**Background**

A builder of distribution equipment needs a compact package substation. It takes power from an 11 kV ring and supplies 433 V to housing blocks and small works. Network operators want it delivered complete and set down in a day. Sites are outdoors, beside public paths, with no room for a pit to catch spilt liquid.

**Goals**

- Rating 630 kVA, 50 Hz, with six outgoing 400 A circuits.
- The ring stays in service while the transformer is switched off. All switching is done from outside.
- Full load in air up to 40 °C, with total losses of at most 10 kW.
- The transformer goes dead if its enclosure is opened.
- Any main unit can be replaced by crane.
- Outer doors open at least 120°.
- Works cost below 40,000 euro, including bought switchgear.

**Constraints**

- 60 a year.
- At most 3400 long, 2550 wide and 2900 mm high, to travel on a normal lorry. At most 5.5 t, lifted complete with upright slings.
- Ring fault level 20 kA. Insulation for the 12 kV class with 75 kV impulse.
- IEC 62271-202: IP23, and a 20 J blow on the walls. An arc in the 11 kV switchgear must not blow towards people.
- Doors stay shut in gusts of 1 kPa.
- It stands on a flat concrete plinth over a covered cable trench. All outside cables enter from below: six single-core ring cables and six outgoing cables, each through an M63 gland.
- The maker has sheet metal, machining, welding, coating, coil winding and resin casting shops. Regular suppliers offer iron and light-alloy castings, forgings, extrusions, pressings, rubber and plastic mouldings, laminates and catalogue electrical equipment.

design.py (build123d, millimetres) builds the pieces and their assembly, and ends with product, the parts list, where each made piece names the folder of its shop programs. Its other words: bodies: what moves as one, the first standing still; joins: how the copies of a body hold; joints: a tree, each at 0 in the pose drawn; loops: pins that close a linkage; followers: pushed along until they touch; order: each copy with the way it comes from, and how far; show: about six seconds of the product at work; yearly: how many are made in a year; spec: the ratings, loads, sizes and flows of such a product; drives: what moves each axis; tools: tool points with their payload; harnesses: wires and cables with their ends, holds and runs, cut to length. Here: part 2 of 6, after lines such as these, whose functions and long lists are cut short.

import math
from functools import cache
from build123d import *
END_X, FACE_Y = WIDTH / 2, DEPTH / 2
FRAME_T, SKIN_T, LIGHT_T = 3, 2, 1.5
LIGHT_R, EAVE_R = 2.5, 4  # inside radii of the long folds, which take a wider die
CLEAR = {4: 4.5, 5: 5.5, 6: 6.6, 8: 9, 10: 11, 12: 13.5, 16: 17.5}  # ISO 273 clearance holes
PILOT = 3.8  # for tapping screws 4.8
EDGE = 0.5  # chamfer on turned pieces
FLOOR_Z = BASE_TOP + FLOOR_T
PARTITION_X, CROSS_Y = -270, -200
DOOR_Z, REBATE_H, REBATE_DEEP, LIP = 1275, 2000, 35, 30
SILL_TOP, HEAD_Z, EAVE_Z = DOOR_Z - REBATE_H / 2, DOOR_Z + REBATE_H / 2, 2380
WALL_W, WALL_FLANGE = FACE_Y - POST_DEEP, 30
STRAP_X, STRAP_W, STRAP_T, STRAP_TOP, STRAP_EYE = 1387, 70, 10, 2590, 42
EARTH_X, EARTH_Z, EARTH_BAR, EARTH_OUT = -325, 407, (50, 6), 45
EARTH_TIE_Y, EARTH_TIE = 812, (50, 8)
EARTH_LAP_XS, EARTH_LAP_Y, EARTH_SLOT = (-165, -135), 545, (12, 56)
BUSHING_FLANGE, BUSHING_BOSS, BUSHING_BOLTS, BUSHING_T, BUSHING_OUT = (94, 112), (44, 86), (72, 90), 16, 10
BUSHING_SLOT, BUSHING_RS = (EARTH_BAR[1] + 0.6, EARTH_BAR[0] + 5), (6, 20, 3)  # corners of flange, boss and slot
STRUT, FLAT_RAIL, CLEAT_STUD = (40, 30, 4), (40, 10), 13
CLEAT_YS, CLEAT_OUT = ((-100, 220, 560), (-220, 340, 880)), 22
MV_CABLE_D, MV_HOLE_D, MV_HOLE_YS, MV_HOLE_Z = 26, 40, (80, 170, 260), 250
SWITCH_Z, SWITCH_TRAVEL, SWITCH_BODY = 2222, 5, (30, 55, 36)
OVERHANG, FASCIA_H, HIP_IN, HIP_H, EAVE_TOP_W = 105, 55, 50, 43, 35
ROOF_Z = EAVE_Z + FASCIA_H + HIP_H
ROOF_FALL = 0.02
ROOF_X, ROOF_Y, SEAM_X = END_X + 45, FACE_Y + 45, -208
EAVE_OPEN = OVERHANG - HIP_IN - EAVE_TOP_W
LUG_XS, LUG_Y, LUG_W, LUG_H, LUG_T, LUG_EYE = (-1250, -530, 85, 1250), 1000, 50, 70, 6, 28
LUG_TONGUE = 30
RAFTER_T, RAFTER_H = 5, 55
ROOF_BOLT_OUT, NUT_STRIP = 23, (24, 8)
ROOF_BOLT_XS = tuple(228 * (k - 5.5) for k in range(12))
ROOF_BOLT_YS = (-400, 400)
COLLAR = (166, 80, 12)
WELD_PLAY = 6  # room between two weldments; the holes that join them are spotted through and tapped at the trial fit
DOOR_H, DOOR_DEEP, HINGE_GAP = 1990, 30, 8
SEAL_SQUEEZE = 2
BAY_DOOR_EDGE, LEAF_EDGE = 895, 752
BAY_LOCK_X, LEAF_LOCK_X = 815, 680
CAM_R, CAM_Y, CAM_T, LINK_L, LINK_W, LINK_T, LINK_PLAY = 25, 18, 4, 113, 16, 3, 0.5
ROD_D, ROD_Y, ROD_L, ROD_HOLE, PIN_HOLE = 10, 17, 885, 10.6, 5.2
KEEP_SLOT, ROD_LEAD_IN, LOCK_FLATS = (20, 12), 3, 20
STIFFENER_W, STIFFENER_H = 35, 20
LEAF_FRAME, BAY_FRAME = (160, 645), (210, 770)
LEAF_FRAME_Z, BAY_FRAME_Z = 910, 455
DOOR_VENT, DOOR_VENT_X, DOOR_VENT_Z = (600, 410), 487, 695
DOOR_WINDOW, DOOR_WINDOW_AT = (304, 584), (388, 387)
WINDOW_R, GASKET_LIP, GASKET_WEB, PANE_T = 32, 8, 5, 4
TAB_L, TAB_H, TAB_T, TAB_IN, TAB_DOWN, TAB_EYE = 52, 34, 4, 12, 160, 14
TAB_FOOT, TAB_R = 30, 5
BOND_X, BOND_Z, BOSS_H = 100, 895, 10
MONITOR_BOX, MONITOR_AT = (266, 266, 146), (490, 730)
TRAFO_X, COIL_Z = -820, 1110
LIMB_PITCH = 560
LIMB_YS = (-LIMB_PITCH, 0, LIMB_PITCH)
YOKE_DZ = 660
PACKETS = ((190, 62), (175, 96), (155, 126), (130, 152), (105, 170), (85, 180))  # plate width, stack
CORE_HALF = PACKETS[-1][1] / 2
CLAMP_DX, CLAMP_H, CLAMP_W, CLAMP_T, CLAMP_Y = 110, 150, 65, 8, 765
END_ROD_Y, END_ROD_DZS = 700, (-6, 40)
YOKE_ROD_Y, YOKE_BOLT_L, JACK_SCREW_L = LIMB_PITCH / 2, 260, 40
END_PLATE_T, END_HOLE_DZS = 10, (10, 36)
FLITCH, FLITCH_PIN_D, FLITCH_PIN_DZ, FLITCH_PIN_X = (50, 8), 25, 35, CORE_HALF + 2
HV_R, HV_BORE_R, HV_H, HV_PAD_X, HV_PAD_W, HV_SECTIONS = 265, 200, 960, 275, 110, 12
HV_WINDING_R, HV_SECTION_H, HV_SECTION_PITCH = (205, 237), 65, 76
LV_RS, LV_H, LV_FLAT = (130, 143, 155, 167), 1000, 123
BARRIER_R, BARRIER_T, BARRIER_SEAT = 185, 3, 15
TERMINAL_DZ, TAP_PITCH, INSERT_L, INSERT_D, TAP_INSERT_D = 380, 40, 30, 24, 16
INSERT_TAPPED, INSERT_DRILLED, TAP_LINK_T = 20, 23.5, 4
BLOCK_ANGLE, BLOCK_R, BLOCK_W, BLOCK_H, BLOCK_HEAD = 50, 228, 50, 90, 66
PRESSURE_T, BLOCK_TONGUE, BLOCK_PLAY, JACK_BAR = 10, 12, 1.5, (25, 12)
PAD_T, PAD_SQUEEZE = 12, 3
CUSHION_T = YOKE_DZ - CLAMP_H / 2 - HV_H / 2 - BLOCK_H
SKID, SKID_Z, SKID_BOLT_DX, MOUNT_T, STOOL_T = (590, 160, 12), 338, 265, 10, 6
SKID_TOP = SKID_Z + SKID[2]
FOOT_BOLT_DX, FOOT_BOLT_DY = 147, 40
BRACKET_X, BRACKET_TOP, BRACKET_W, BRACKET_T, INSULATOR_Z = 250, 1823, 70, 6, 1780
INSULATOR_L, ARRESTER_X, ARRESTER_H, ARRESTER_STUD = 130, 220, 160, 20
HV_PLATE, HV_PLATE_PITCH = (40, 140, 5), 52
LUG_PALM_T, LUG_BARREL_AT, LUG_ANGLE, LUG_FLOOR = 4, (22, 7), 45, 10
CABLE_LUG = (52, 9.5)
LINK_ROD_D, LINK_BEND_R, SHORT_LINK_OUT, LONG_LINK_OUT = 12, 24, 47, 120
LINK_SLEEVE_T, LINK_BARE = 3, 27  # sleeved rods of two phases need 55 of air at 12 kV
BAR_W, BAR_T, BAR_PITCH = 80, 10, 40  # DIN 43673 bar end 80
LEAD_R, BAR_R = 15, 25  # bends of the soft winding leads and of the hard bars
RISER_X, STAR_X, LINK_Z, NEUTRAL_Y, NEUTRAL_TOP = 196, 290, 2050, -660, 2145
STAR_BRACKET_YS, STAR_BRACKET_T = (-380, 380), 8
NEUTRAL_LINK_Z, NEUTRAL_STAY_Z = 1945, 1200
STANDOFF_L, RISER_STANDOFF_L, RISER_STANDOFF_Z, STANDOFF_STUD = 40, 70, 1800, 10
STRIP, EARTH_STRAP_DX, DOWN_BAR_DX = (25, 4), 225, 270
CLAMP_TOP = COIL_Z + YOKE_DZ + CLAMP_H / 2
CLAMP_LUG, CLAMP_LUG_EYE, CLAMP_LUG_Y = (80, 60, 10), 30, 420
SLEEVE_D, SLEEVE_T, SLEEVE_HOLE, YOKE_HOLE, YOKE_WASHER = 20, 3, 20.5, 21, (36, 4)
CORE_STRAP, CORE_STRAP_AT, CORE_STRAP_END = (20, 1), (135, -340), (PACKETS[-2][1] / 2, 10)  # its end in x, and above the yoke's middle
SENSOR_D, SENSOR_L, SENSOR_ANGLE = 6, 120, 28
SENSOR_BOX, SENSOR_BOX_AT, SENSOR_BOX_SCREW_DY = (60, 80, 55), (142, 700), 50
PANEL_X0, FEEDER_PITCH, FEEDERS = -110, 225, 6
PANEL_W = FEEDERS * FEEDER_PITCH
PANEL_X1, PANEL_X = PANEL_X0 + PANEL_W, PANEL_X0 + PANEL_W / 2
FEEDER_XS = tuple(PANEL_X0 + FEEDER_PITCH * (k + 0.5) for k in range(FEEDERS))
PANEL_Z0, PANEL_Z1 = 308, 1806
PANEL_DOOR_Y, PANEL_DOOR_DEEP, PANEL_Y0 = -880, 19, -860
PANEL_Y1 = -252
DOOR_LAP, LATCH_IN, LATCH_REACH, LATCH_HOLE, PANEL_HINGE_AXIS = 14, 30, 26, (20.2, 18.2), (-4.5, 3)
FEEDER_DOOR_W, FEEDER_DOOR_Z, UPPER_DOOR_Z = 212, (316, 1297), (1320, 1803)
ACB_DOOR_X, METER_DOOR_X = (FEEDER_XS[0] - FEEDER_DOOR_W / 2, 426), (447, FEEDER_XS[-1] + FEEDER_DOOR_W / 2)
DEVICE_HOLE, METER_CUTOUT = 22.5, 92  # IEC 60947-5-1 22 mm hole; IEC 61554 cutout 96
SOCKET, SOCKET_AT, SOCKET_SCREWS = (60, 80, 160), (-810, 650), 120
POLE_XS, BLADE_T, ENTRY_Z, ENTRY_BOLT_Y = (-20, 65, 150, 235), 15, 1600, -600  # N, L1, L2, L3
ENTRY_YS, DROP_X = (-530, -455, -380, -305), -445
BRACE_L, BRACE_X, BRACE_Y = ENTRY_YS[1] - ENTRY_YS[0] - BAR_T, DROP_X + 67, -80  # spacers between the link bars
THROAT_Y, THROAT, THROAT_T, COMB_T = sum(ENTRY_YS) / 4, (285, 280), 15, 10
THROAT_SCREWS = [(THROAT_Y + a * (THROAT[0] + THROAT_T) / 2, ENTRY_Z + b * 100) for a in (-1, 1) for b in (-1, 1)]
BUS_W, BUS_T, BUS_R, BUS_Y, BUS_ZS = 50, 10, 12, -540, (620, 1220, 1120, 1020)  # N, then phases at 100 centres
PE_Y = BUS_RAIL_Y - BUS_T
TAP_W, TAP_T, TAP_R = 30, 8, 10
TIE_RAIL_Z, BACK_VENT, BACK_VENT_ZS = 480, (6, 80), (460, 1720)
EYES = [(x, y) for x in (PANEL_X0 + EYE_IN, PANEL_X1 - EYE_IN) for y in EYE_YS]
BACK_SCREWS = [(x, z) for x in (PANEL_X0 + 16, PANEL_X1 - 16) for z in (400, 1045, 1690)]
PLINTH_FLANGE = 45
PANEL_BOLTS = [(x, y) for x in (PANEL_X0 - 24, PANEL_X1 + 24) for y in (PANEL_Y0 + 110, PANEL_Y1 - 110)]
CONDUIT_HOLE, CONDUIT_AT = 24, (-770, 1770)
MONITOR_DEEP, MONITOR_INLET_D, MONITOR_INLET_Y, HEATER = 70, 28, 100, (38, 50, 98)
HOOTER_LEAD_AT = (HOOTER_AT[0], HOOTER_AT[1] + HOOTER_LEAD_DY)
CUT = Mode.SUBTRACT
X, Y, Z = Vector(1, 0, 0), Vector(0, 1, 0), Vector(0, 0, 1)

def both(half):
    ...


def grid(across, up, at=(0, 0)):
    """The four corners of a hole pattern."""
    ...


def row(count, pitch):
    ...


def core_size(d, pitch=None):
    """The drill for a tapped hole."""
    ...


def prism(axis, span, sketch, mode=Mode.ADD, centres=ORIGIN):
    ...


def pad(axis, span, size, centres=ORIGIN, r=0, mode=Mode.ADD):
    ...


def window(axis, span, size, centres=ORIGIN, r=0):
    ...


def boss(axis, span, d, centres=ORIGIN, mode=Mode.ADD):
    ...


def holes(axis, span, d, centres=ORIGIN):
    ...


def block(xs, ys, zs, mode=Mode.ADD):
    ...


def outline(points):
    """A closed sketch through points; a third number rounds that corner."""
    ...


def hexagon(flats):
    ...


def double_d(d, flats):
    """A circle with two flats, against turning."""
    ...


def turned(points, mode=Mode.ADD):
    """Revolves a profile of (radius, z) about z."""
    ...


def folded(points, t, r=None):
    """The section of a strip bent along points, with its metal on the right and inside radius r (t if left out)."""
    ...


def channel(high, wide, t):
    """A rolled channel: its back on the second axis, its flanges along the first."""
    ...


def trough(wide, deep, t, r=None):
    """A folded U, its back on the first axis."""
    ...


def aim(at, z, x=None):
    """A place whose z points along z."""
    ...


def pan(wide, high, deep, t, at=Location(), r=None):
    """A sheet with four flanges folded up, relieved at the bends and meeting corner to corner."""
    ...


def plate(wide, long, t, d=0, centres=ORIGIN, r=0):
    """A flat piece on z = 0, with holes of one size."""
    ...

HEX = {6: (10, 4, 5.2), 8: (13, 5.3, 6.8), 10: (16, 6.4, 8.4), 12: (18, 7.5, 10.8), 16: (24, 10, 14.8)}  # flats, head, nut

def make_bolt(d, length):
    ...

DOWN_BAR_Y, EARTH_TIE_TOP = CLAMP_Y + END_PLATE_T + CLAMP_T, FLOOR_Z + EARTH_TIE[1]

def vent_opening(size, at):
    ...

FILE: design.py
@cache
def make_main_earth_bar():
    wide, t = EARTH_BAR
    reach = FACE_Y + EARTH_OUT
    with BuildPart() as part:
        pad("Y", both(reach), (t, wide))
        holes("X", both(t), CLEAR[12], [(y, 0) for y in (*both(reach - 20), *both(EARTH_LAP_Y), NEUTRAL_Y)])
        holes("X", both(t), CLEAR[10], [(y, 0) for y in both(EARTH_TIE_Y)])
    return part.part


@cache
def make_earth_link():
    """From the main earth bar through the partition to the panel's earth bar or, turned over, to the ring main unit."""
    wide, t = EARTH_BAR
    x = EARTH_X + t / 2
    with BuildPart() as part:
        prism("Z", both(wide / 2), folded([(x, -EARTH_LAP_Y - 20), (x, PE_Y), (EARTH_LAP_XS[1] + 18, PE_Y)], t, TAP_R))
        holes("X", (x, x + t), CLEAR[12], [(-EARTH_LAP_Y, 0)])
        holes("Y", (PE_Y - t, PE_Y), CLEAR[10], [(u, 0) for u in EARTH_LAP_XS])
    return part.part


SPACER_L = PARTITION_X - SKIN_T / 2 - EARTH_X - EARTH_BAR[1] / 2


def blind_boss(d, length, thread, top=0):
    """A turned piece with a blind tapped hole in its top."""
    core = core_size(thread) / 2
    bore = [(thread / 2, 0), (thread / 2, INSERT_TAPPED), (core, INSERT_TAPPED), (core, INSERT_DRILLED), (0, INSERT_DRILLED + 0.6 * core)]
    with BuildPart() as part:
        turned([(r, top - down) for r, down in [(0, length), (d / 2, length), (d / 2, EDGE), (d / 2 - EDGE, 0), *bore]])
    return part.part


@cache
def make_earth_spacer():
    return blind_boss(25, SPACER_L, 10, SPACER_L)


@cache
def make_earth_bushing():
    with BuildPart() as part:
        pad("Y", (0, BUSHING_T), BUSHING_FLANGE, r=BUSHING_RS[0])
        pad("Y", (-BUSHING_OUT, 0), BUSHING_BOSS, r=BUSHING_RS[1])
        window("Y", (-BUSHING_OUT, BUSHING_T), BUSHING_SLOT, r=BUSHING_RS[2])
        holes("Y", (0, BUSHING_T), 8, grid(*BUSHING_BOLTS))
    return part.part


def flat_rail(span, stations):
    """A flat bar along z with its face at x = 0, tapped M8."""
    wide, t = FLAT_RAIL
    with BuildPart() as part:
        block((0, t), both(wide / 2), span)
        holes("X", (0, t), 8, [(0, z) for z in stations])
    return part.part


@cache
def make_cable_rail():
    """Lies between the flanges of a wall sheet, and is tapped for the cleats."""
    return flat_rail((SKIN_T, WALL_W - SKIN_T), sorted({abs(y) for ys in CLEAT_YS for y in ys}))


@cache
def make_cable_cleat():
    with BuildPart() as part:
        prism("Y", both(15), outline([(-28, 0), (28, 0), (28, 2 * CLEAT_OUT, 16), (-28, 2 * CLEAT_OUT, 16)]))
        holes("Y", both(15), MV_CABLE_D, [(0, CLEAT_OUT)])
        boss("Z", (-CLEAT_STUD, 0), 8)
    return part.part


@cache
def make_switch_bracket():
    with BuildPart() as part:
        prism("Y", (0, FRAME_T), outline([(-14, -16, 6), (14, -16, 6), (14, HEAD_Z - SWITCH_Z - 6), (-14, HEAD_Z - SWITCH_Z - 6)]))
        holes("Y", (0, FRAME_T), 12)
    return part.part


@cache
def make_door_switch():
    with BuildPart() as part:
        pad("Y", (0, SWITCH_BODY[1]), SWITCH_BODY[::2], r=3)
        boss("Y", (-16, 0), 12)
        holes("Y", (-16, 20), 7.1)
    return part.part


@cache
def make_switch_plunger():
    with BuildPart() as part:
        boss("Y", (0, 55), 7)
    return part.part


# ======== Roof

def eave(half, bolts, straps=()):
    """Soffit, fascia, hip and top flange in one folded length, mitred at both ends."""
    top, fold, relief = FASCIA_H + HIP_H, OVERHANG - SKIN_T - EAVE_R, 3
    knee, slope = OVERHANG - HIP_IN - relief, math.hypot(HIP_IN, HIP_H)
    section = [(5, 0), (-OVERHANG, 0), (-OVERHANG, FASCIA_H), (HIP_IN - OVERHANG, top), (-EAVE_OPEN, top)]
    hip = Plane((0, -OVERHANG, FASCIA_H), X, (0, -HIP_H, HIP_IN))
    with BuildPart() as part:
        prism("X", both(half + fold + SKIN_T), folded(section, SKIN_T, EAVE_R))
        for s in (-1, 1):
            soffit, slant, flange = (outline([(s * (half + a), b) for a, b in points]) for points in (
                [(-5, 5), (fold, -fold), (fold, -OVERHANG), (OVERHANG, -OVERHANG), (OVERHANG, 5)],
                [(fold + SKIN_T, relief), (knee, slope - relief), (knee, slope + relief), (OVERHANG, slope + relief), (OVERHANG, relief)],
                [(0, 0), (knee, -knee), (knee, -knee - relief), (OVERHANG, -knee - relief), (OVERHANG, 0)]))
            prism("Z", (0, SKIN_T + EAVE_R), soffit, CUT)
            extrude(slant.moved(hip.location), 6, both=True, mode=CUT)
            prism("Z", (top - 6, top), flange, CUT)
        holes("Z", (0, SKIN_T), 8 + 2 * WELD_PLAY, [(x, -ROOF_BOLT_OUT) for x in bolts])
        for x in straps:
            block((x - math.copysign(STRAP_W / 2 + WELD_PLAY, x), math.copysign(half + OVERHANG, x)), (-STRAP_T - WELD_PLAY, 5), (0, SKIN_T), CUT)
    return part.part


@cache
def make_long_eave():
    return eave(END_X, ROOF_BOLT_XS, both(STRAP_X))


@cache
def make_end_eave():
    with BuildPart() as part:
        add(eave(FACE_Y, ROOF_BOLT_YS))
        window("Z", (0, SKIN_T), (190, 10), [(x, y - 66) for x in row(10, 205) for y in row(3, 15)])  # air outlets
    return part.part


@cache
def make_long_nut_strip():
    return plate(2 * ROOF_BOLT_XS[-1] + 40, *NUT_STRIP, 8, [(x, 0) for x in ROOF_BOLT_XS])


@cache
def make_end_nut_strip():
    return plate(2 * ROOF_BOLT_YS[-1] + 40, *NUT_STRIP, 8, [(y, 0) for y in ROOF_BOLT_YS])


def roof_rise(y):
    return ROOF_FALL * (ROOF_Y - abs(y))


@cache
def make_rafter():
    """Its ends fit into the eaves."""
    edge, knee, tip = FACE_Y + EAVE_OPEN, FACE_Y + OVERHANG - HIP_IN - 2 * SKIN_T, FACE_Y + OVERHANG - SKIN_T
    soffit = EAVE_Z + SKIN_T - ROOF_Z
    half = [(edge, roof_rise(edge)), (edge, -SKIN_T), (knee, -SKIN_T), (tip, -HIP_H - 2 * SKIN_T), (tip, soffit, 5), (knee, soffit), (edge, -RAFTER_H)]
    with BuildPart() as part:
        prism("X", both(RAFTER_T / 2), outline([(0, roof_rise(0)), *half, *[(-y, *rest) for y, *rest in half[::-1]]]))
    return part.part


def roof_sheet(span, strap_x):
    with BuildPart() as part:
        prism("X", span, folded([(ROOF_Y, 0), (0, roof_rise(0)), (-ROOF_Y, 0)], SKIN_T, 10))
        window("Z", both(RAFTER_H), (STRAP_W + 2 * WELD_PLAY, STRAP_T + 2 * WELD_PLAY), [(strap_x, y) for y in both(FACE_Y + STRAP_T / 2)])
        window("Z", both(RAFTER_H), (LUG_TONGUE + 0.2, LUG_T + 0.2), [(x, y) for x in LUG_XS if span[0] < x < span[1] for y in both(LUG_Y)])
    return part.part


@cache
def make_left_roof_sheet():
    return roof_sheet((-ROOF_X, SEAM_X), -STRAP_X)


@cache
def make_right_roof_sheet():
    return roof_sheet((SEAM_X, ROOF_X), STRAP_X)


@cache
def make_seam_cap():
    with BuildPart() as part:
        prism("Y", both(ROOF_Y / 2 - 1), folded([(-20, 0), (-20, 30), (20, 30), (20, 0)], SKIN_T))
    return part.part


@cache
def make_roof_lug():
    """Its shoulders stand on the roof sheet, and its tongue passes through."""
    half, tongue = LUG_W / 2, LUG_TONGUE / 2
    right = [(tongue, -LUG_W, 5), (tongue, 0), (half, 0), (half, LUG_H, 12)]
    with BuildPart() as part:
        prism("Y", both(LUG_T / 2), outline(right + [(-x, *rest) for x, *rest in right[::-1]]))
        holes("Y", both(LUG_T), LUG_EYE, [(0, LUG_H - half)])
        block(both(RAFTER_T / 2 + 0.1), both(LUG_T), (-LUG_W, -SKIN_T), CUT)  # sits astride a rafter
    return part.part


@cache
def make_strap_collar():
    """Is slipped over its strap at the trial fit, and welded where it lies."""
    with BuildPart() as part:
        add(plate(*COLLAR, r=5))
        window("Z", (0, COLLAR[2]), (STRAP_W + 2, STRAP_T + 2))
    return part.part


# ======== Outer doors. Those hinged on the right, seen from outside, are drawn head down.

def door_pan(edge, lock_x=None):
    with BuildPart() as part:
        add(pan(edge - HINGE_GAP, DOOR_H, DOOR_DEEP, SKIN_T, aim(((edge + HINGE_GAP) / 2, 0, 0), Y, X)))
        if lock_x:
            prism("Y", (0, SKIN_T), double_d(DEVICE_HOLE, LOCK_FLATS + 0.5), CUT, [(lock_x, 0)])
            holes("Z", both(DOOR_H / 2), ROD_HOLE, [(lock_x, ROD_Y)])
    return part.part


@cache
def make_rear_transformer_door():
    with BuildPart() as part:
        add(door_pan(BAY_DOOR_EDGE, BAY_LOCK_X))
        vent_opening(DOOR_VENT, (DOOR_VENT_X, DOOR_VENT_Z))
        window("Y", (0, SKIN_T), (METER_CUTOUT, METER_CUTOUT), [(MONITOR_AT[0], -MONITOR_AT[1])])
    return part.part


@cache
def make_front_transformer_door():
    with BuildPart() as part:
        add(door_pan(BAY_DOOR_EDGE, BAY_LOCK_X))
        for z in both(DOOR_VENT_Z):
            vent_opening(DOOR_VENT, (DOOR_VENT_X, z))
    return part.part


@cache
def make_plain_leaf():
    return door_pan(LEAF_EDGE)


@cache
def make_locking_leaf():
    return door_pan(LEAF_EDGE, LEAF_LOCK_X)


@cache
def make_window_leaf():
    with BuildPart() as part:
        add(make_locking_leaf())
        window("Y", (0, SKIN_T), DOOR_WINDOW, [(DOOR_WINDOW_AT[0], -DOOR_WINDOW_AT[1])], WINDOW_R)
    return part.part


def door_seal(edge):
    """A rubber ring that is glued onto the door's rim, at its free height; the frame's lip squeezes it."""
    size, at, grip = (edge - HINGE_GAP, DOOR_H), [((edge + HINGE_GAP) / 2, 0)], (DOOR_DEEP - 6, DOOR_DEEP)
    whole = (grip[0], REBATE_DEEP + SEAL_SQUEEZE)
    with BuildPart() as part:
        for span, grow, mode in ((whole, 1.5, Mode.ADD), (grip, 0, CUT), (grip, -SKIN_T, Mode.ADD), (whole, -12, CUT)):
            pad("Y", span, [v + 2 * grow for v in size], at, mode=mode)
    return part.part


@cache
def make_transformer_door_seal():
    return door_seal(BAY_DOOR_EDGE)


@cache
def make_leaf_seal():
    return door_seal(LEAF_EDGE)


def stiffener(length):
    with BuildPart() as part:
        prism("X", both(length / 2), trough(STIFFENER_W, STIFFENER_H, LIGHT_T, LIGHT_R))
    return part.part


@cache
def make_leaf_stile():
    return stiffener(2 * LEAF_FRAME_Z)


@cache
def make_short_stile():
    return stiffener(2 * BAY_FRAME_Z)


@cache
def make_long_stile():
    return stiffener(BAY_FRAME_Z + LEAF_FRAME_Z)


@cache
def make_leaf_rail():
    return stiffener(LEAF_FRAME[1] - LEAF_FRAME[0] - 2 * STIFFENER_W)


@cache
def make_door_rail():
    return stiffener(BAY_FRAME[1] - BAY_FRAME[0] - 2 * STIFFENER_W)


@cache
def make_meeting_strip():
    """The locking leaf shuts on this strip, and so holds the plain leaf."""
    section = [(25, REBATE_DEEP), (-17, REBATE_DEEP), (-17, SKIN_T), (-40, SKIN_T)]
    with BuildPart() as part:
        prism("Z", both(REBATE_H / 2 - LIP - 3), folded(section, FRAME_T))
    return part.part


def hinge_half(length, d, knuckles, leaf, reach, fixed):
    """One leaf of a butt hinge about z. The fixed one has the outer knuckles and the pin."""
    pitch, pin = length / knuckles, d / 2
    with BuildPart() as part:
        block(leaf, (d / 2 + 0.5, reach), both(length / 2))
        for z in row(knuckles, pitch)[0 if fixed else 1::2]:
            span = [z + v for v in both(pitch / 2 - (0 if fixed else 0.1))]
            boss("Z", span, d)
            block(leaf, (0, reach), span)
        boss("Z", both(length / 2), pin if fixed else pin + 0.2, mode=Mode.ADD if fixed else CUT)
    return part.part


@cache
def make_hinge_frame_leaf():
    return hinge_half(120, 14, 7, (-4, -1), 30, True)


@cache
def make_hinge_door_leaf():
    return hinge_half(120, 14, 7, (1, 4), 30, False)


@cache
def make_padlock_tab():
    """An angle, welded on by its foot; a padlock joins it to its neighbour."""
    half, back = TAB_H / 2, TAB_T / 2
    with BuildPart() as part:
        prism("Z", both(half), folded([(-TAB_FOOT, 0), (back, 0), (back, -TAB_L)], TAB_T, TAB_R))
        fillet(part.edges().filter_by(Axis.X).group_by(Axis.Y)[0], 10)
        holes("X", both(TAB_T), TAB_EYE, [(half - TAB_L, 0)])
    return part.part


@cache
def make_earth_boss():
    with BuildPart() as part:
        turned([(3, 0), (8, 0), (8, BOSS_H - EDGE), (8 - EDGE, BOSS_H), (3, BOSS_H)])
    return part.part


@cache
def make_lock_barrel():
    with BuildPart() as part:
        boss("Y", (-5, 0), 34)
        prism("Y", (0, CAM_Y - 0.2), double_d(22, LOCK_FLATS))
        holes("Y", (-5, CAM_Y), 14.1)
    return part.part


@cache
def make_lock_handle():
    with BuildPart() as part:
        pad("Y", (-32, -20), (90, 16), r=7)
        boss("Y", (-20, -5.2), 20)
        boss("Y", (-6, CAM_Y), 14)
        pad("Y", (CAM_Y, CAM_Y + CAM_T - 0.2), (8, 8))
        holes("Y", (CAM_Y - 10, CAM_Y + CAM_T), 6)
    return part.part


@cache
def make_lock_cam():
    with BuildPart() as part:
        with BuildSketch(Plane.XZ):
            SlotCenterToCenter(2 * CAM_R, LINK_W)
            Circle(14)
        extrude(amount=-CAM_T)
        window("Y", (0, CAM_T), (8.1, 8.1))
        holes("Y", (0, CAM_T), 5, [(x, 0) for x in both(CAM_R)])
    return part.part


@cache
def make_lock_link():
    with BuildPart() as part:
        with BuildSketch(Plane.XZ):
            SlotArc(Edge.make_three_point_arc((0, 0), (LINK_L / 2, -10), (LINK_L, 0)), LINK_W)
        extrude(amount=LINK_T, dir=Y)
        holes("Y", (0, LINK_T), PIN_HOLE, [(0, 0), (LINK_L, 0)])
    return part.part


@cache
def make_lock_rod():
    with BuildPart() as part:
        boss("Z", (-10, ROD_L), ROD_D)
        chamfer(part.edges().filter_by(GeomType.CIRCLE), ROD_LEAD_IN)
        holes("Y", both(ROD_D), 5)
    return part.part


@cache
def make_rod_guide():
    with BuildPart() as part:
        prism("X", both(12), folded([(26, -15), (0, -15), (0, 15), (26, 15)], SKIN_T))
        holes("Z", both(15), ROD_HOLE, [(0, ROD_Y - SKIN_T)])
    return part.part


MONITOR_SCREWS = [(0, MONITOR_BOX[2] - 10)]


@cache
def make_monitor_box():
    with BuildPart() as part:
        add(pan(*MONITOR_BOX, LIGHT_T, aim((0, 0, 0), Y, X)))
        window("Y", (0, LIGHT_T), (METER_CUTOUT + 20, METER_CUTOUT + 20), r=5)
        holes("Z", both(MONITOR_BOX[1]), PILOT, MONITOR_SCREWS)
        holes("Z", (0, MONITOR_BOX[1]), MONITOR_INLET_D, [(0, MONITOR_INLET_Y)])
    return part.part


@cache
def make_monitor_lid():
    wide, high, deep = MONITOR_BOX
    with BuildPart() as part:
        add(pan(wide + 2 * LIGHT_T + 0.6, high + 2 * LIGHT_T, 22, LIGHT_T, aim((0, deep + 2 * LIGHT_T, 0), -Y, X)))
        holes("Z", both(high), CLEAR[5], MONITOR_SCREWS)
    return part.part


# ======== Transformer. Core and coils have z = 0 at half height.

def stepped(plate_outline):
    """A member of the core, stacked in packets of plates; the outline is a function of half their width."""
    for wide, stack in PACKETS:
        prism("X", both(stack / 2), outline(plate_outline(wide / 2)))


@cache
def make_yoke():
    p = LIMB_PITCH
    with BuildPart() as part:
        stepped(lambda h: [(y, YOKE_DZ + z) for y, z in [(p + h, h), (p - h, -h), (h, -h), (0, 0), (-h, -h), (h - p, -h), (-p - h, h)]])
        holes("X", both(CORE_HALF), YOKE_HOLE, [(y, YOKE_DZ) for y in both(YOKE_ROD_Y)])
        (x, z), (wide, t) = CORE_STRAP_END, CORE_STRAP
        block((x, x + t), [CORE_STRAP_AT[1] + y for y in both(wide / 2)], (YOKE_DZ + z, YOKE_DZ + CLAMP_H / 2), CUT)
    return part.part


@cache
def make_outer_limb():
    with BuildPart() as part:
        stepped(lambda h: [(h, YOKE_DZ + h), (-h, YOKE_DZ - h), (-h, h - YOKE_DZ), (h, -h - YOKE_DZ)])
    return part.part


@cache
def make_middle_limb():
    with BuildPart() as part:
        stepped(lambda h: [(s * y, s * z) for s in (1, -1) for y, z in [(h, YOKE_DZ - h), (0, YOKE_DZ), (-h, YOKE_DZ - h)]])
    return part.part


BLOCK_ANGLES = (BLOCK_ANGLE, -BLOCK_ANGLE, 180 - BLOCK_ANGLE, 180 + BLOCK_ANGLE)
JACK_DX, JACK_DY = (BLOCK_R * f(math.radians(BLOCK_ANGLE)) for f in (math.cos, math.sin))
JACK_YS = [y + dy for y in LIMB_YS for dy in both(JACK_DY)]
SENSOR_BOX_SCREWS = [(SENSOR_BOX_AT[0], SENSOR_BOX_AT[1] + dy) for dy in both(SENSOR_BOX_SCREW_DY)]
SENSOR_AT = Vector((LV_RS[1] + LV_RS[2]) / 2, 0, LV_H / 2).rotate(Axis.Z, SENSOR_ANGLE)
TIE_RODS, YOKE_BOLTS = [(y, dz) for y in both(END_ROD_Y) for dz in END_ROD_DZS], [(y, 0) for y in both(YOKE_ROD_Y)]
JACK_HEAD_Z = COIL_Z + HV_H / 2 + BLOCK_H + PRESSURE_T + JACK_SCREW_L
JACK_NUT_DOWN = JACK_HEAD_Z - (CLAMP_TOP - CLAMP_H + CLAMP_T + JACK_BAR[1])


def yoke_clamp(to_coils):
    """A channel with its back at x = 0; to_coils is the sign of z on the coils' side."""
    with BuildPart() as part:
        prism("Y", both(CLAMP_Y), channel(CLAMP_H, CLAMP_W, CLAMP_T))
        holes("X", (0, CLAMP_T), CLEAR[12], [(y, to_coils * dz) for y, dz in TIE_RODS])
        holes("X", (0, CLAMP_T), SLEEVE_HOLE, YOKE_BOLTS)
        holes("X", (0, CLAMP_T), FLITCH_PIN_D, [(y, to_coils * FLITCH_PIN_DZ) for y in LIMB_YS])
    return part.part


@cache
def make_lower_clamp():
    with BuildPart() as part:
        add(yoke_clamp(1))
        holes("Z", (-CLAMP_H, 0), CLEAR[12], [(FOOT_BOLT_DX - CLAMP_DX, y + dy) for y in both(LIMB_PITCH) for dy in both(FOOT_BOLT_DY)])
    return part.part


@cache
def make_upper_clamp():
    with BuildPart() as part:
        add(yoke_clamp(-1))
        holes("Z", (-CLAMP_H, 0), CLEAR[12], [(JACK_DX - CLAMP_DX, y) for y in JACK_YS])
        holes("X", (0, CLAMP_T), 8, [(y, RISER_STANDOFF_Z - COIL_Z - YOKE_DZ) for y in LIMB_YS])
        holes("Z", (0, CLAMP_H), 6, [(x - CLAMP_DX, y) for x, y in (CORE_STRAP_AT, *SENSOR_BOX_SCREWS)])
    return part.part


@cache
def make_jack_bar():
    """Tapped for the screws that press the coil blocks down."""
    return plate(JACK_BAR[0], 2 * JACK_YS[-1] + 40, JACK_BAR[1], 12, [(0, y) for y in JACK_YS])


@cache
def make_jack_screw():
    """Presses a coil block down; its nut locks it on the jack bar against the core's hum."""
    flats, _, high = HEX[12]
    with BuildPart() as part:
        add(make_bolt(12, JACK_SCREW_L))
        prism("Z", (-JACK_NUT_DOWN, high - JACK_NUT_DOWN), hexagon(flats))
    return part.part


@cache
def make_clamp_lug():
    wide, high, t = CLAMP_LUG
    with BuildPart() as part:
        prism("X", (0, t), outline([(-wide / 2, 0), (wide / 2, 0), (wide / 2, high, 30), (-wide / 2, high, 30)]))
        holes("X", (0, t), CLAMP_LUG_EYE, [(0, high - 35)])
    return part.part


@cache
def make_rod_sleeve():
    """Keeps a yoke bolt off the yoke's plates and the clamps."""
    with BuildPart() as part:
        ring(SLEEVE_D / 2 - SLEEVE_T, SLEEVE_D / 2, both(CLAMP_DX + CLAMP_T - 0.25))
    return part.part


@cache
def make_yoke_washer():
    """Insulates a yoke bolt's head, so that bolts and clamps close no turn round the core."""
    d, t = YOKE_WASHER
    with BuildPart() as part:
        boss("Z", (0, t), d)
        holes("Z", (0, t), CLEAR[12])
    return part.part


@cache
def make_core_earth_strap():
    """Earths the core once, to the upper clamp: its end is pinched between two packets of the yoke, behind a packer."""
    wide, t = CORE_STRAP
    with BuildPart() as part:
        x, z = CORE_STRAP_END
        prism("Y", both(wide / 2), folded([(x, z - CLAMP_H / 2), (x, t), (CORE_STRAP_AT[0] + 12, t)], t))
        holes("Z", (0, t), CLEAR[6], [(CORE_STRAP_AT[0], 0)])
    return part.part


@cache
def make_winding_sensor():
    with BuildPart() as part:
        boss("Z", (-SENSOR_L, 0), SENSOR_D)
    return part.part


@cache
def make_sensor_box():
    wide, long, high = SENSOR_BOX
    with BuildPart() as part:
        pad("Z", (0, high), (wide, long), r=5)
        pad("Z", (high - 12, high), (wide + 2, long + 2), r=6)
        pad("Z", (0, 3), (24, 2 * SENSOR_BOX_SCREW_DY + 18), r=6)
        holes("Z", (0, 3), CLEAR[6], [(0, y) for y in both(SENSOR_BOX_SCREW_DY)])
        prism("Z", (high, high + 15), hexagon(22), centres=[(0, y) for y in both(long / 4)])
    return part.part


@cache
def make_clamp_end_plate():
    return plate(CLAMP_H, CLAMP_W, END_PLATE_T, 10, [(dz, 0) for dz in END_HOLE_DZS])


@cache
def make_yoke_packer():
    return plate(400, 80, CLAMP_DX - CORE_HALF, SLEEVE_HOLE)


@cache
def make_flitch_plate():
    """Ties the upper clamp to the lower one along a limb; its epoxy coat keeps it from earthing the core a second time."""
    reach = YOKE_DZ - FLITCH_PIN_DZ
    return plate(2 * reach + 80, *FLITCH, FLITCH_PIN_D + 0.5, [(z, 0) for z in both(reach)])


@cache
def make_flitch_pin():
    with BuildPart() as part:
        boss("Z", (0, CLAMP_DX + CLAMP_T + 2 - FLITCH_PIN_X), FLITCH_PIN_D)
    return part.part


@cache
def make_skid():
    with BuildPart() as part:
        add(plate(*SKID, CLEAR[16], [(x, 0) for x in both(SKID_BOLT_DX)], r=5))
        holes("Z", (0, SKID[2]), 8, [(EARTH_STRAP_DX, SKID[1] / 2 - 20)])
    return part.part


SKID_BLOCK_H = COIL_Z - YOKE_DZ - CLAMP_H / 2 - SKID_TOP


@cache
def make_skid_block():
    return plate(50, 130, SKID_BLOCK_H, 12, [(0, y) for y in both(FOOT_BOLT_DY)])


@cache
def make_core_pad():
    return plate(PACKETS[0][1], 150, COIL_Z - YOKE_DZ - PACKETS[0][0] / 2 - SKID_TOP)


@cache
def make_skid_mount():
    return plate(SKID[0], 130, MOUNT_T, CLEAR[16], [(x, 0) for x in both(SKID_BOLT_DX)])


LV_SPAN = (-LV_H / 2, LV_H / 2 - PAD_T + PAD_SQUEEZE)


def ring(inner, outer, span, mode=Mode.ADD):
    turned([(inner, span[0]), (outer, span[0]), (outer, span[1]), (inner, span[1])], mode)


@cache
def make_lv_winding():
    """Foil in two layers with an air duct between them, a flat seat for each lead, and a pocket for the temperature probe."""
    span = LV_SPAN
    with BuildPart() as part:
        ring(*LV_RS[:2], span)
        ring(*LV_RS[2:], span)
        block((-LV_RS[2] - 1, 1 - LV_RS[1]), both(6), span)
        block((LV_FLAT, LV_RS[0] + 1), both(BAR_W / 2 + 2), span)
        block((LV_RS[2] + 1, LV_RS[3] + 1), both(BAR_W / 2), span)
        pocket = [(SENSOR_AT.X, SENSOR_AT.Y)]
        boss("Z", (SENSOR_AT.Z - SENSOR_L - 10, span[1]), 16, pocket)
        holes("Z", (SENSOR_AT.Z - SENSOR_L, span[1]), SENSOR_D + 0.1, pocket)
    return part.part


@cache
def make_duct_stick():
    with BuildPart() as part:
        block((0, LV_RS[2] - LV_RS[1]), both(3), LV_SPAN)
    return part.part


@cache
def make_barrier_tube():
    with BuildPart() as part:
        ring(BARRIER_R, BARRIER_R + BARRIER_T, (-HV_H / 2 - BARRIER_SEAT, HV_H / 2 + BARRIER_SEAT - 2 * BLOCK_PLAY))
    return part.part


TAPS = [(y, z) for y in both(TAP_PITCH / 2) for z in row(3, TAP_PITCH)]


@cache
def make_hv_winding():
    """Twelve sections in series; the crossovers and tap leads run down behind the terminals."""
    levels = row(HV_SECTIONS, HV_SECTION_PITCH)
    with BuildPart() as part:
        for z in levels:
            ring(*HV_WINDING_R, (z - HV_SECTION_H / 2, z + HV_SECTION_H / 2))
        block((INSERT_L - HV_PAD_X, 7 - HV_WINDING_R[1]), both(30), both(levels[-1] + 20))
    return part.part


@cache
def make_hv_coil_casting():
    inserts = (-HV_PAD_X, INSERT_L - HV_PAD_X)
    with BuildPart() as part:
        turned([(HV_BORE_R, -HV_H / 2), (HV_R, -HV_H / 2, 5), (HV_R, HV_H / 2, 5), (HV_BORE_R, HV_H / 2)])
        for z in row(HV_SECTIONS - 1, HV_H / HV_SECTIONS):
            turned([(HV_R + 1, z - 4), (HV_R + 1, z + 4), (HV_R - 1, z)], CUT)
        half = HV_PAD_W / 2
        prism("Z", both(HV_H / 2 - 10), outline([(-HV_PAD_X, -half, 8), (35 - HV_PAD_X, -half - 25), (35 - HV_PAD_X, half + 25), (-HV_PAD_X, half, 8)]))
        add(make_hv_winding(), mode=CUT)
        holes("X", inserts, INSERT_D, [(0, z) for z in both(TERMINAL_DZ)])
        holes("X", inserts, TAP_INSERT_D, TAPS)
    return part.part


@cache
def make_terminal_insert():
    return blind_boss(INSERT_D, INSERT_L, 12)


@cache
def make_tap_insert():
    return blind_boss(TAP_INSERT_D, INSERT_L, 8)


@cache
def make_tap_link():
    return plate(TAP_PITCH + 24, 24, TAP_LINK_T, CLEAR[8], [(x, 0) for x in both(TAP_PITCH / 2)], r=10)


@cache
def make_coil_block():
    """Stands on the HV coil at z = 0, centres it by a tongue in its bore, and steps over the longer LV winding; x is the radius."""
    step, neck, tip = (LV_H - HV_H) / 2, BLOCK_R - BLOCK_HEAD / 2, BLOCK_R + BLOCK_HEAD / 2
    nose, shoulder = LV_RS[0] - 8, LV_RS[3] + BLOCK_PLAY
    root, seat = BARRIER_R + BARRIER_T + 2, math.ceil(math.sqrt((HV_BORE_R - BLOCK_PLAY) ** 2 - (BLOCK_W / 2) ** 2))
    tongue = [(root, 0), (root + 1, -BLOCK_TONGUE), (seat - 2, -BLOCK_TONGUE), (seat, -BLOCK_TONGUE / 2), (seat, 0)]
    section = [(nose, step), (shoulder, step), (shoulder, 0), *tongue, (tip, 0), (tip, BLOCK_H), (neck, BLOCK_H), (neck, 55, 8), (nose, 55, 8)]
    with BuildPart() as part:
        prism("Y", both(BLOCK_W / 2), outline(section))
        holes("Y", both(BLOCK_W), 12, [(tip, BLOCK_H / 2 + z) for z in row(3, 22)])
        ring(BARRIER_R - BLOCK_PLAY, BARRIER_R + BARRIER_T + BLOCK_PLAY, (0, BARRIER_SEAT), CUT)
    return part.part


@cache
def make_block_cushion():
    """A strip along a lower clamp, on which its six coil blocks stand."""
    return plate(CLAMP_W, 2 * CLAMP_Y, CUSHION_T)


@cache
def make_block_pad():
    """Lies under the nose of an upper block, and presses the LV winding though its height differs by 2 either way."""
    return plate(LV_RS[3] - LV_RS[0], BLOCK_W, PAD_T)


@cache
def make_pressure_plate():
    return plate(BLOCK_HEAD, BLOCK_W, PRESSURE_T, r=3)

def clamp_bracket(t, d):
    """An angle that is welded to a clamp's web, with a hole for an insulator."""
    with BuildPart() as part:
        prism("Y", both(BRACKET_W / 2), folded([(CLAMP_DX + CLAMP_T, BRACKET_TOP), (BRACKET_X, BRACKET_TOP), (BRACKET_X, INSULATOR_Z - 35)], t, t + 2))
        holes("X", (BRACKET_X - t, BRACKET_X), d, [(0, INSULATOR_Z)])
    return part.part


@cache
def make_insulator_bracket():
    with BuildPart() as part:
        add(clamp_bracket(BRACKET_T, CLEAR[12]))
        holes("Z", (BRACKET_TOP - BRACKET_T, BRACKET_TOP), CLEAR[10], [(ARRESTER_X, 0)])
    return part.part


@cache
def make_star_bar_bracket():
    return clamp_bracket(STAR_BRACKET_T, 8)


@cache
def make_post_insulator():
    core, shed = 22, 36
    ribs = [p for z in row(5, 22) for p in ((core, INSULATOR_L / 2 + z - 6), (shed, INSULATOR_L / 2 + z - 2), (shed, INSULATOR_L / 2 + z + 2), (core, INSULATOR_L / 2 + z + 6))]
    with BuildPart() as part:
        turned([(0, 0), (28, 0), (28, 6), *ribs, (core, INSULATOR_L), (0, INSULATOR_L)])
        for span in ((0, INSERT_L), (INSULATOR_L - INSERT_L, INSULATOR_L)):
            holes("Z", span, INSERT_D)
    return part.part


@cache
def make_hv_terminal_plate():
    return plate(*HV_PLATE, CLEAR[12], [(0, y) for y in row(3, HV_PLATE_PITCH)], r=12)


@cache
def make_surge_arrester():
    with BuildPart() as part:
        turned([(0, -ARRESTER_STUD), (5, -ARRESTER_STUD), (5, 0), (16, 0), (16, 8), (23, 12), (23, ARRESTER_H - 22), (12, ARRESTER_H - 8), (4, ARRESTER_H - 8), (4, ARRESTER_H + 6), (0, ARRESTER_H + 6)])
    return part.part


LUG_WAY = Vector(1, 0, 0).rotate(Axis.Y, -LUG_ANGLE)
LUG_START = Vector(LUG_BARREL_AT[0], 0, LUG_BARREL_AT[1])
ROD_START = LUG_START + LUG_WAY * LUG_FLOOR


@cache
def make_angled_lug():
    with BuildPart() as part:
        prism("Z", (0, LUG_PALM_T), outline([(-13, -12, 10), (27, -12, 5), (27, 12, 5), (-13, 12, 10)]))
        holes("Z", (0, LUG_PALM_T), 13)  # lug M12
        with BuildSketch(Plane(LUG_START, Y, LUG_WAY)):
            Circle(8.5)
        extrude(amount=36)
        with BuildSketch(Plane(ROD_START, Y, LUG_WAY)):
            Circle(LINK_ROD_D / 2)
        extrude(amount=36, mode=CUT)
    return part.part


@cache
def make_cable_lug():
    with BuildPart() as part:
        prism("Z", (0, LUG_PALM_T), outline([(-14, -13, 10), (24, -13, 5), (24, 13, 5), (-14, 13, 10)]))
        holes("Z", (0, LUG_PALM_T), 13)  # lug M12
        boss("X", (18, CABLE_LUG[0]), 2 * CABLE_LUG[1] - 1, [(0, CABLE_LUG[1])])
    return part.part


def bent_rod(points, d=LINK_ROD_D, r=LINK_BEND_R, bore=0):
    with BuildPart() as part:
        with BuildLine() as path:
            FilletPolyline(*points, radius=r)
        with BuildSketch(Plane(points[0], Y, points[1] - points[0])):
            Circle(d / 2)
            if bore:
                Circle(bore / 2, mode=CUT)
        sweep(path=path.line)
    return part.part


def delta_path(limbs, out):
    """From the lug on one coil's lower terminal to the lug on another's upper one, along x."""
    reach = math.hypot(limbs * LIMB_PITCH, 2 * TERMINAL_DZ)
    rise = [ROD_START, ROD_START + LUG_WAY * ((out - ROD_START.Z) / LUG_WAY.Z)]
    return rise + [Vector(reach - p.X, 0, p.Z) for p in rise[::-1]]


@cache
def make_short_delta_link():
    return bent_rod(delta_path(1, SHORT_LINK_OUT))


@cache
def make_long_delta_link():
    return bent_rod(delta_path(2, LONG_LINK_OUT))


def link_sleeve(path):
    """Heat-shrink tube, from one lug's barrel to the other's."""
    start, end = (a + (b - a).normalized() * LINK_BARE for a, b in (path[:2], path[:-3:-1]))
    return bent_rod([start, *path[1:-1], end], LINK_ROD_D + 2 * LINK_SLEEVE_T, bore=LINK_ROD_D + 0.1)


@cache
def make_short_link_sleeve():
    return link_sleeve(delta_path(1, SHORT_LINK_OUT))


@cache
def make_long_link_sleeve():
    return link_sleeve(delta_path(2, LONG_LINK_OUT))


HV_PLATE_X = BRACKET_X + INSULATOR_L + HV_PLATE[2]


def lead_path():
    """From the outer lug on a coil's upper terminal to the lug on its terminal plate."""
    end = Vector(INSULATOR_Z - HV_PLATE_PITCH - COIL_Z - TERMINAL_DZ - ROD_START.X, 0, HV_PLATE_X - HV_PAD_X - LUG_PALM_T + ROD_START.Z)
    return [ROD_START, ROD_START + LUG_WAY * (end - ROD_START).dot(LUG_WAY), end]


@cache
def make_line_lead():
    return bent_rod(lead_path())


def bar_end(at):
    return grid(BAR_PITCH, BAR_PITCH, at)


def cross_lap(at):
    """Two bolts on the diagonal, where bars cross."""
    return bar_end(at)[::3]


def star_holes(y):
    return cross_lap((y, INSULATOR_Z))


LEAD_FOOT, LV_TOP = COIL_Z - LV_H / 2 + 50, COIL_Z + LV_H / 2


@cache
def make_phase_lead():
    """Welded to the foil's start; it passes under the clamp and rises as the terminal."""
    inner = LV_FLAT - BAR_T
    with BuildPart() as part:
        prism("Y", both(BAR_W / 2), folded([(inner, LEAD_FOOT), (inner, LV_TOP + 62), (RISER_X, LV_TOP + 62), (RISER_X, LINK_Z + BAR_W / 2)], BAR_T, LEAD_R))
        holes("X", (RISER_X, RISER_X + BAR_T), CLEAR[12], bar_end((0, LINK_Z)))
        holes("X", (RISER_X, RISER_X + BAR_T), CLEAR[8], [(0, RISER_STANDOFF_Z)])
    return part.part


@cache
def make_riser_packer():
    return plate(40, 40, RISER_X - CLAMP_DX - CLAMP_T - RISER_STANDOFF_L, CLEAR[8], r=5)


@cache
def make_star_lead():
    inner, outer = LV_RS[3] + 1, STAR_X - BAR_T
    with BuildPart() as part:
        prism("Y", both(BAR_W / 2), folded([(inner, LEAD_FOOT), (inner, LV_TOP + 30), (outer, LV_TOP + 30), (outer, INSULATOR_Z + BAR_W / 2)], BAR_T, LEAD_R))
        holes("X", (outer, STAR_X), CLEAR[12], star_holes(0))
    return part.part


@cache
def make_star_bar():
    with BuildPart() as part:
        pad("Y", (NEUTRAL_Y - BAR_W / 2, LIMB_PITCH + BAR_W / 2), (BAR_T, BAR_W), [(BAR_T / 2, INSULATOR_Z)])
        holes("X", (0, BAR_T), CLEAR[12], [p for y in (NEUTRAL_Y, *LIMB_YS) for p in star_holes(y)])
        holes("X", (0, BAR_T), CLEAR[8], [(y, INSULATOR_Z) for y in STAR_BRACKET_YS])
    return part.part


@cache
def make_neutral_riser():
    with BuildPart() as part:
        block((-BAR_T, 0), both(BAR_W / 2), (INSULATOR_Z - BAR_W / 2, NEUTRAL_TOP))
        holes("X", (-BAR_T, 0), CLEAR[12], [*star_holes(0), *bar_end((0, LINK_Z)), (0, NEUTRAL_TOP - 20)])
        holes("X", (-BAR_T, 0), 10, [(0, NEUTRAL_LINK_Z)])
    return part.part


def link_bar(points, lap_y, pole):
    """A bar on edge from a transformer terminal to the flexible link of its pole, drawn in plan."""
    with BuildPart() as part:
        prism("Z", both(BAR_W / 2), folded(points, BAR_T, BAR_R))
        holes("X", (TRAFO_X, TRAFO_X + STAR_X + BAR_T), CLEAR[12], bar_end((lap_y, 0)))
        holes("Y", [ENTRY_YS[pole] + v for v in both(BAR_T)], CLEAR[12], cross_lap((DROP_X, 0)))
        brace = 8 if pole == 3 else CLEAR[8]
        holes("Y", [ENTRY_YS[pole] + v for v in both(BAR_T)], brace, [(BRACE_X, 0)])
        if pole > 1:
            holes("X", (LINK_X, DROP_X), brace, [(BRACE_Y, 0)])
    return part.part


LINK_X, LINK_END = TRAFO_X + RISER_X + BAR_T, BRACE_X + 20


@cache
def make_link_bar_n():
    x, y = TRAFO_X + STAR_X, ENTRY_YS[0] + BAR_T / 2
    return link_bar([(x, NEUTRAL_Y - BAR_W / 2), (x, y), (LINK_END, y)], NEUTRAL_Y, 0)


@cache
def make_link_bar_l1():
    y = ENTRY_YS[1] + BAR_T / 2
    return link_bar([(LINK_X, -LIMB_PITCH - BAR_W / 2), (LINK_X, y), (LINK_END, y)], -LIMB_PITCH, 1)


@cache
def make_link_bar_l2():
    y = ENTRY_YS[2] - BAR_T / 2
    return link_bar([(LINK_END, y), (LINK_X, y), (LINK_X, BAR_W / 2)], 0, 2)


@cache
def make_link_bar_l3():
    y, aside, turn = ENTRY_YS[3] - BAR_T / 2, BAR_T + BRACE_L, LIMB_PITCH - 120
    return link_bar([(LINK_END, y), (LINK_X + aside, y), (LINK_X + aside, turn - aside), (LINK_X, turn), (LINK_X, LIMB_PITCH + BAR_W / 2)], LIMB_PITCH, 3)


@cache
def make_flexible_link():
    drop = LINK_Z - ENTRY_Z
    with BuildPart() as part:
        add(plate(BAR_W, drop + BAR_W, BAR_T, CLEAR[12], [p for y in both(drop / 2) for p in cross_lap((0, y))]))
        pad("Z", (-2, BAR_T + 2), (BAR_W + 4, drop - BAR_W - 20))  # its insulating sleeve
    return part.part


@cache
def make_earth_strap():
    wide, t = STRIP
    edge = LIMB_PITCH + SKID[1] / 2
    with BuildPart() as part:
        prism("X", both(wide / 2), folded([(edge - 35, SKID_TOP + t), (edge + 45, SKID_TOP + t), (edge + 120, EARTH_TIE_TOP + t), (EARTH_TIE_Y + 20, EARTH_TIE_TOP + t)], t, 5))
        holes("Z", (FLOOR_Z, SKID_TOP + t), CLEAR[8], [(0, edge - 20), (0, EARTH_TIE_Y)])
    return part.part


@cache
def make_floor_earth_strip():
    """Joins the two earth ties, and so closes a ring round the transformer."""
    return plate(STRIP[0], 2 * EARTH_TIE_Y + EARTH_TIE[0], STRIP[1], CLEAR[8], [(0, y) for y in both(EARTH_TIE_Y)])


ARM_DZ = YOKE_DZ - sum(END_HOLE_DZS) / 2
ARM_REACH = DOWN_BAR_DX - CLAMP_DX - CLAMP_W / 2


@cache
def make_earth_arm():
    with BuildPart() as part:
        block((-ARM_REACH - 22, 20), (0, CLAMP_T), both(28))
        holes("Y", (0, CLAMP_T), CLEAR[10], [(0, z) for z in both((END_HOLE_DZS[1] - END_HOLE_DZS[0]) / 2)])
        holes("Y", (0, CLAMP_T), 8, [(-ARM_REACH, 0)])
    return part.part


@cache
def make_arrester_earth_bar():
    (wide, t), foot = STRIP, EARTH_TIE_Y - DOWN_BAR_Y
    with BuildPart() as part:
        prism("X", both(wide / 2), folded([(foot + 20, EARTH_TIE_TOP), (0, EARTH_TIE_TOP), (0, CLAMP_TOP)], t, 5))
        holes("Y", (0, t), CLEAR[8], [(0, COIL_Z + z) for z in both(ARM_DZ)])
        holes("Z", (EARTH_TIE_TOP, EARTH_TIE_TOP + t), CLEAR[8], [(0, foot)])
    return part.part


# ======== Low-voltage panel. Doors and what they carry have y = 0 on the door's face and y inward.

PLINTH_H = PANEL_Z0 - FLOOR_Z


@cache
def make_long_plinth():
    with BuildPart() as part:
        prism("X", both(PANEL_W / 2), folded([(PLINTH_FLANGE, 0), (0, 0), (0, PLINTH_H), (PLINTH_FLANGE, PLINTH_H)], FRAME_T))
    return part.part


@cache
def make_end_plinth():
    middle = (PANEL_Y0 + PANEL_Y1) / 2
    section = [(-PLINTH_FLANGE, FRAME_T), (0, FRAME_T), (0, PLINTH_H), (PLINTH_FLANGE, PLINTH_H)]
    with BuildPart() as part:
        prism("Y", both(PANEL_Y1 - middle - PLINTH_FLANGE), folded(section, FRAME_T))
        holes("Z", (0, FRAME_T), CLEAR[12], [(x - PANEL_X0, y - middle) for x, y in PANEL_BOLTS[:2]])
    return part.part


@cache
def make_panel_face():
    through = (0, SKIN_T)
    with BuildPart() as part:
        prism("X", (PANEL_X0 + SKIN_T, PANEL_X1 - SKIN_T), folded([(25, PANEL_Z0), (0, PANEL_Z0), (0, PANEL_Z1)], SKIN_T))
        window("Y", through, (FEEDER_DOOR_W - 2 * DOOR_LAP, FEEDER_DOOR_Z[1] - FEEDER_DOOR_Z[0] - 20), [(x, sum(FEEDER_DOOR_Z) / 2) for x in FEEDER_XS])
        for left, right in (ACB_DOOR_X, METER_DOOR_X):
            block((left + DOOR_LAP, right - DOOR_LAP), through, (UPPER_DOOR_Z[0] + 8, UPPER_DOOR_Z[1] - DOOR_LAP), CUT)
    return part.part


def panel_side():
    with BuildPart() as part:
        prism("Z", (PANEL_Z0 + 2 * SKIN_T, PANEL_Z1), folded([(0, PANEL_Y0), (0, PANEL_Y1), (28, PANEL_Y1)], SKIN_T))
        prism("Y", (PANEL_Y0 + 26, PANEL_Y1 - 2 * SKIN_T), folded([(28, PANEL_Z0), (0, PANEL_Z0), (0, PANEL_Z0 + 28)], SKIN_T))
    return part.part


@cache
def make_left_panel_side():
    with BuildPart() as part:
        add(panel_side())
        window("X", (0, SKIN_T), THROAT, [(THROAT_Y, ENTRY_Z)], 5)
        holes("X", (0, SKIN_T), CLEAR[6], THROAT_SCREWS)
        holes("X", (0, SKIN_T), CONDUIT_HOLE, [CONDUIT_AT, SOCKET_AT])
        window("X", (0, SKIN_T), EARTH_SLOT, [(PE_Y + BUS_T / 2, EARTH_Z)], 3)
        holes("X", (0, SKIN_T), CLEAR[4], [(SOCKET_AT[0], SOCKET_AT[1] + dz) for dz in both(SOCKET_SCREWS / 2)])
        holes("Y", (PANEL_Y1 - SKIN_T, PANEL_Y1), PILOT, [(x - PANEL_X0, z) for x, z in BACK_SCREWS[:3]])
    return part.part


@cache
def make_right_panel_side():
    with BuildPart() as part:
        mirror(panel_side(), Plane.YZ)
        holes("Y", (PANEL_Y1 - SKIN_T, PANEL_Y1), PILOT, [(x - PANEL_X1, z) for x, z in BACK_SCREWS[3:]])
    return part.part


@cache
def make_panel_back():
    with BuildPart() as part:
        block((PANEL_X0, PANEL_X1), (0, SKIN_T), (PANEL_Z0, PANEL_Z1 - SKIN_T))
        holes("Y", (0, SKIN_T), CLEAR[5], BACK_SCREWS)
        window("Y", (0, SKIN_T), BACK_VENT, [(x + dx, z) for x in FEEDER_XS for dx in row(8, 16) for z in BACK_VENT_ZS])
    return part.part


@cache
def make_panel_top():
    rear = PANEL_Y1 + 2 * SKIN_T + 0.5
    with BuildPart() as part:
        prism("X", (PANEL_X0, PANEL_X1), folded([(PANEL_Y0, SKIN_T), (rear, SKIN_T), (rear, -22)], SKIN_T))
        holes("Z", (0, SKIN_T), CLEAR[12], EYES)
        holes("Z", (0, SKIN_T), CONDUIT_HOLE, [HOOTER_LEAD_AT])
    return part.part
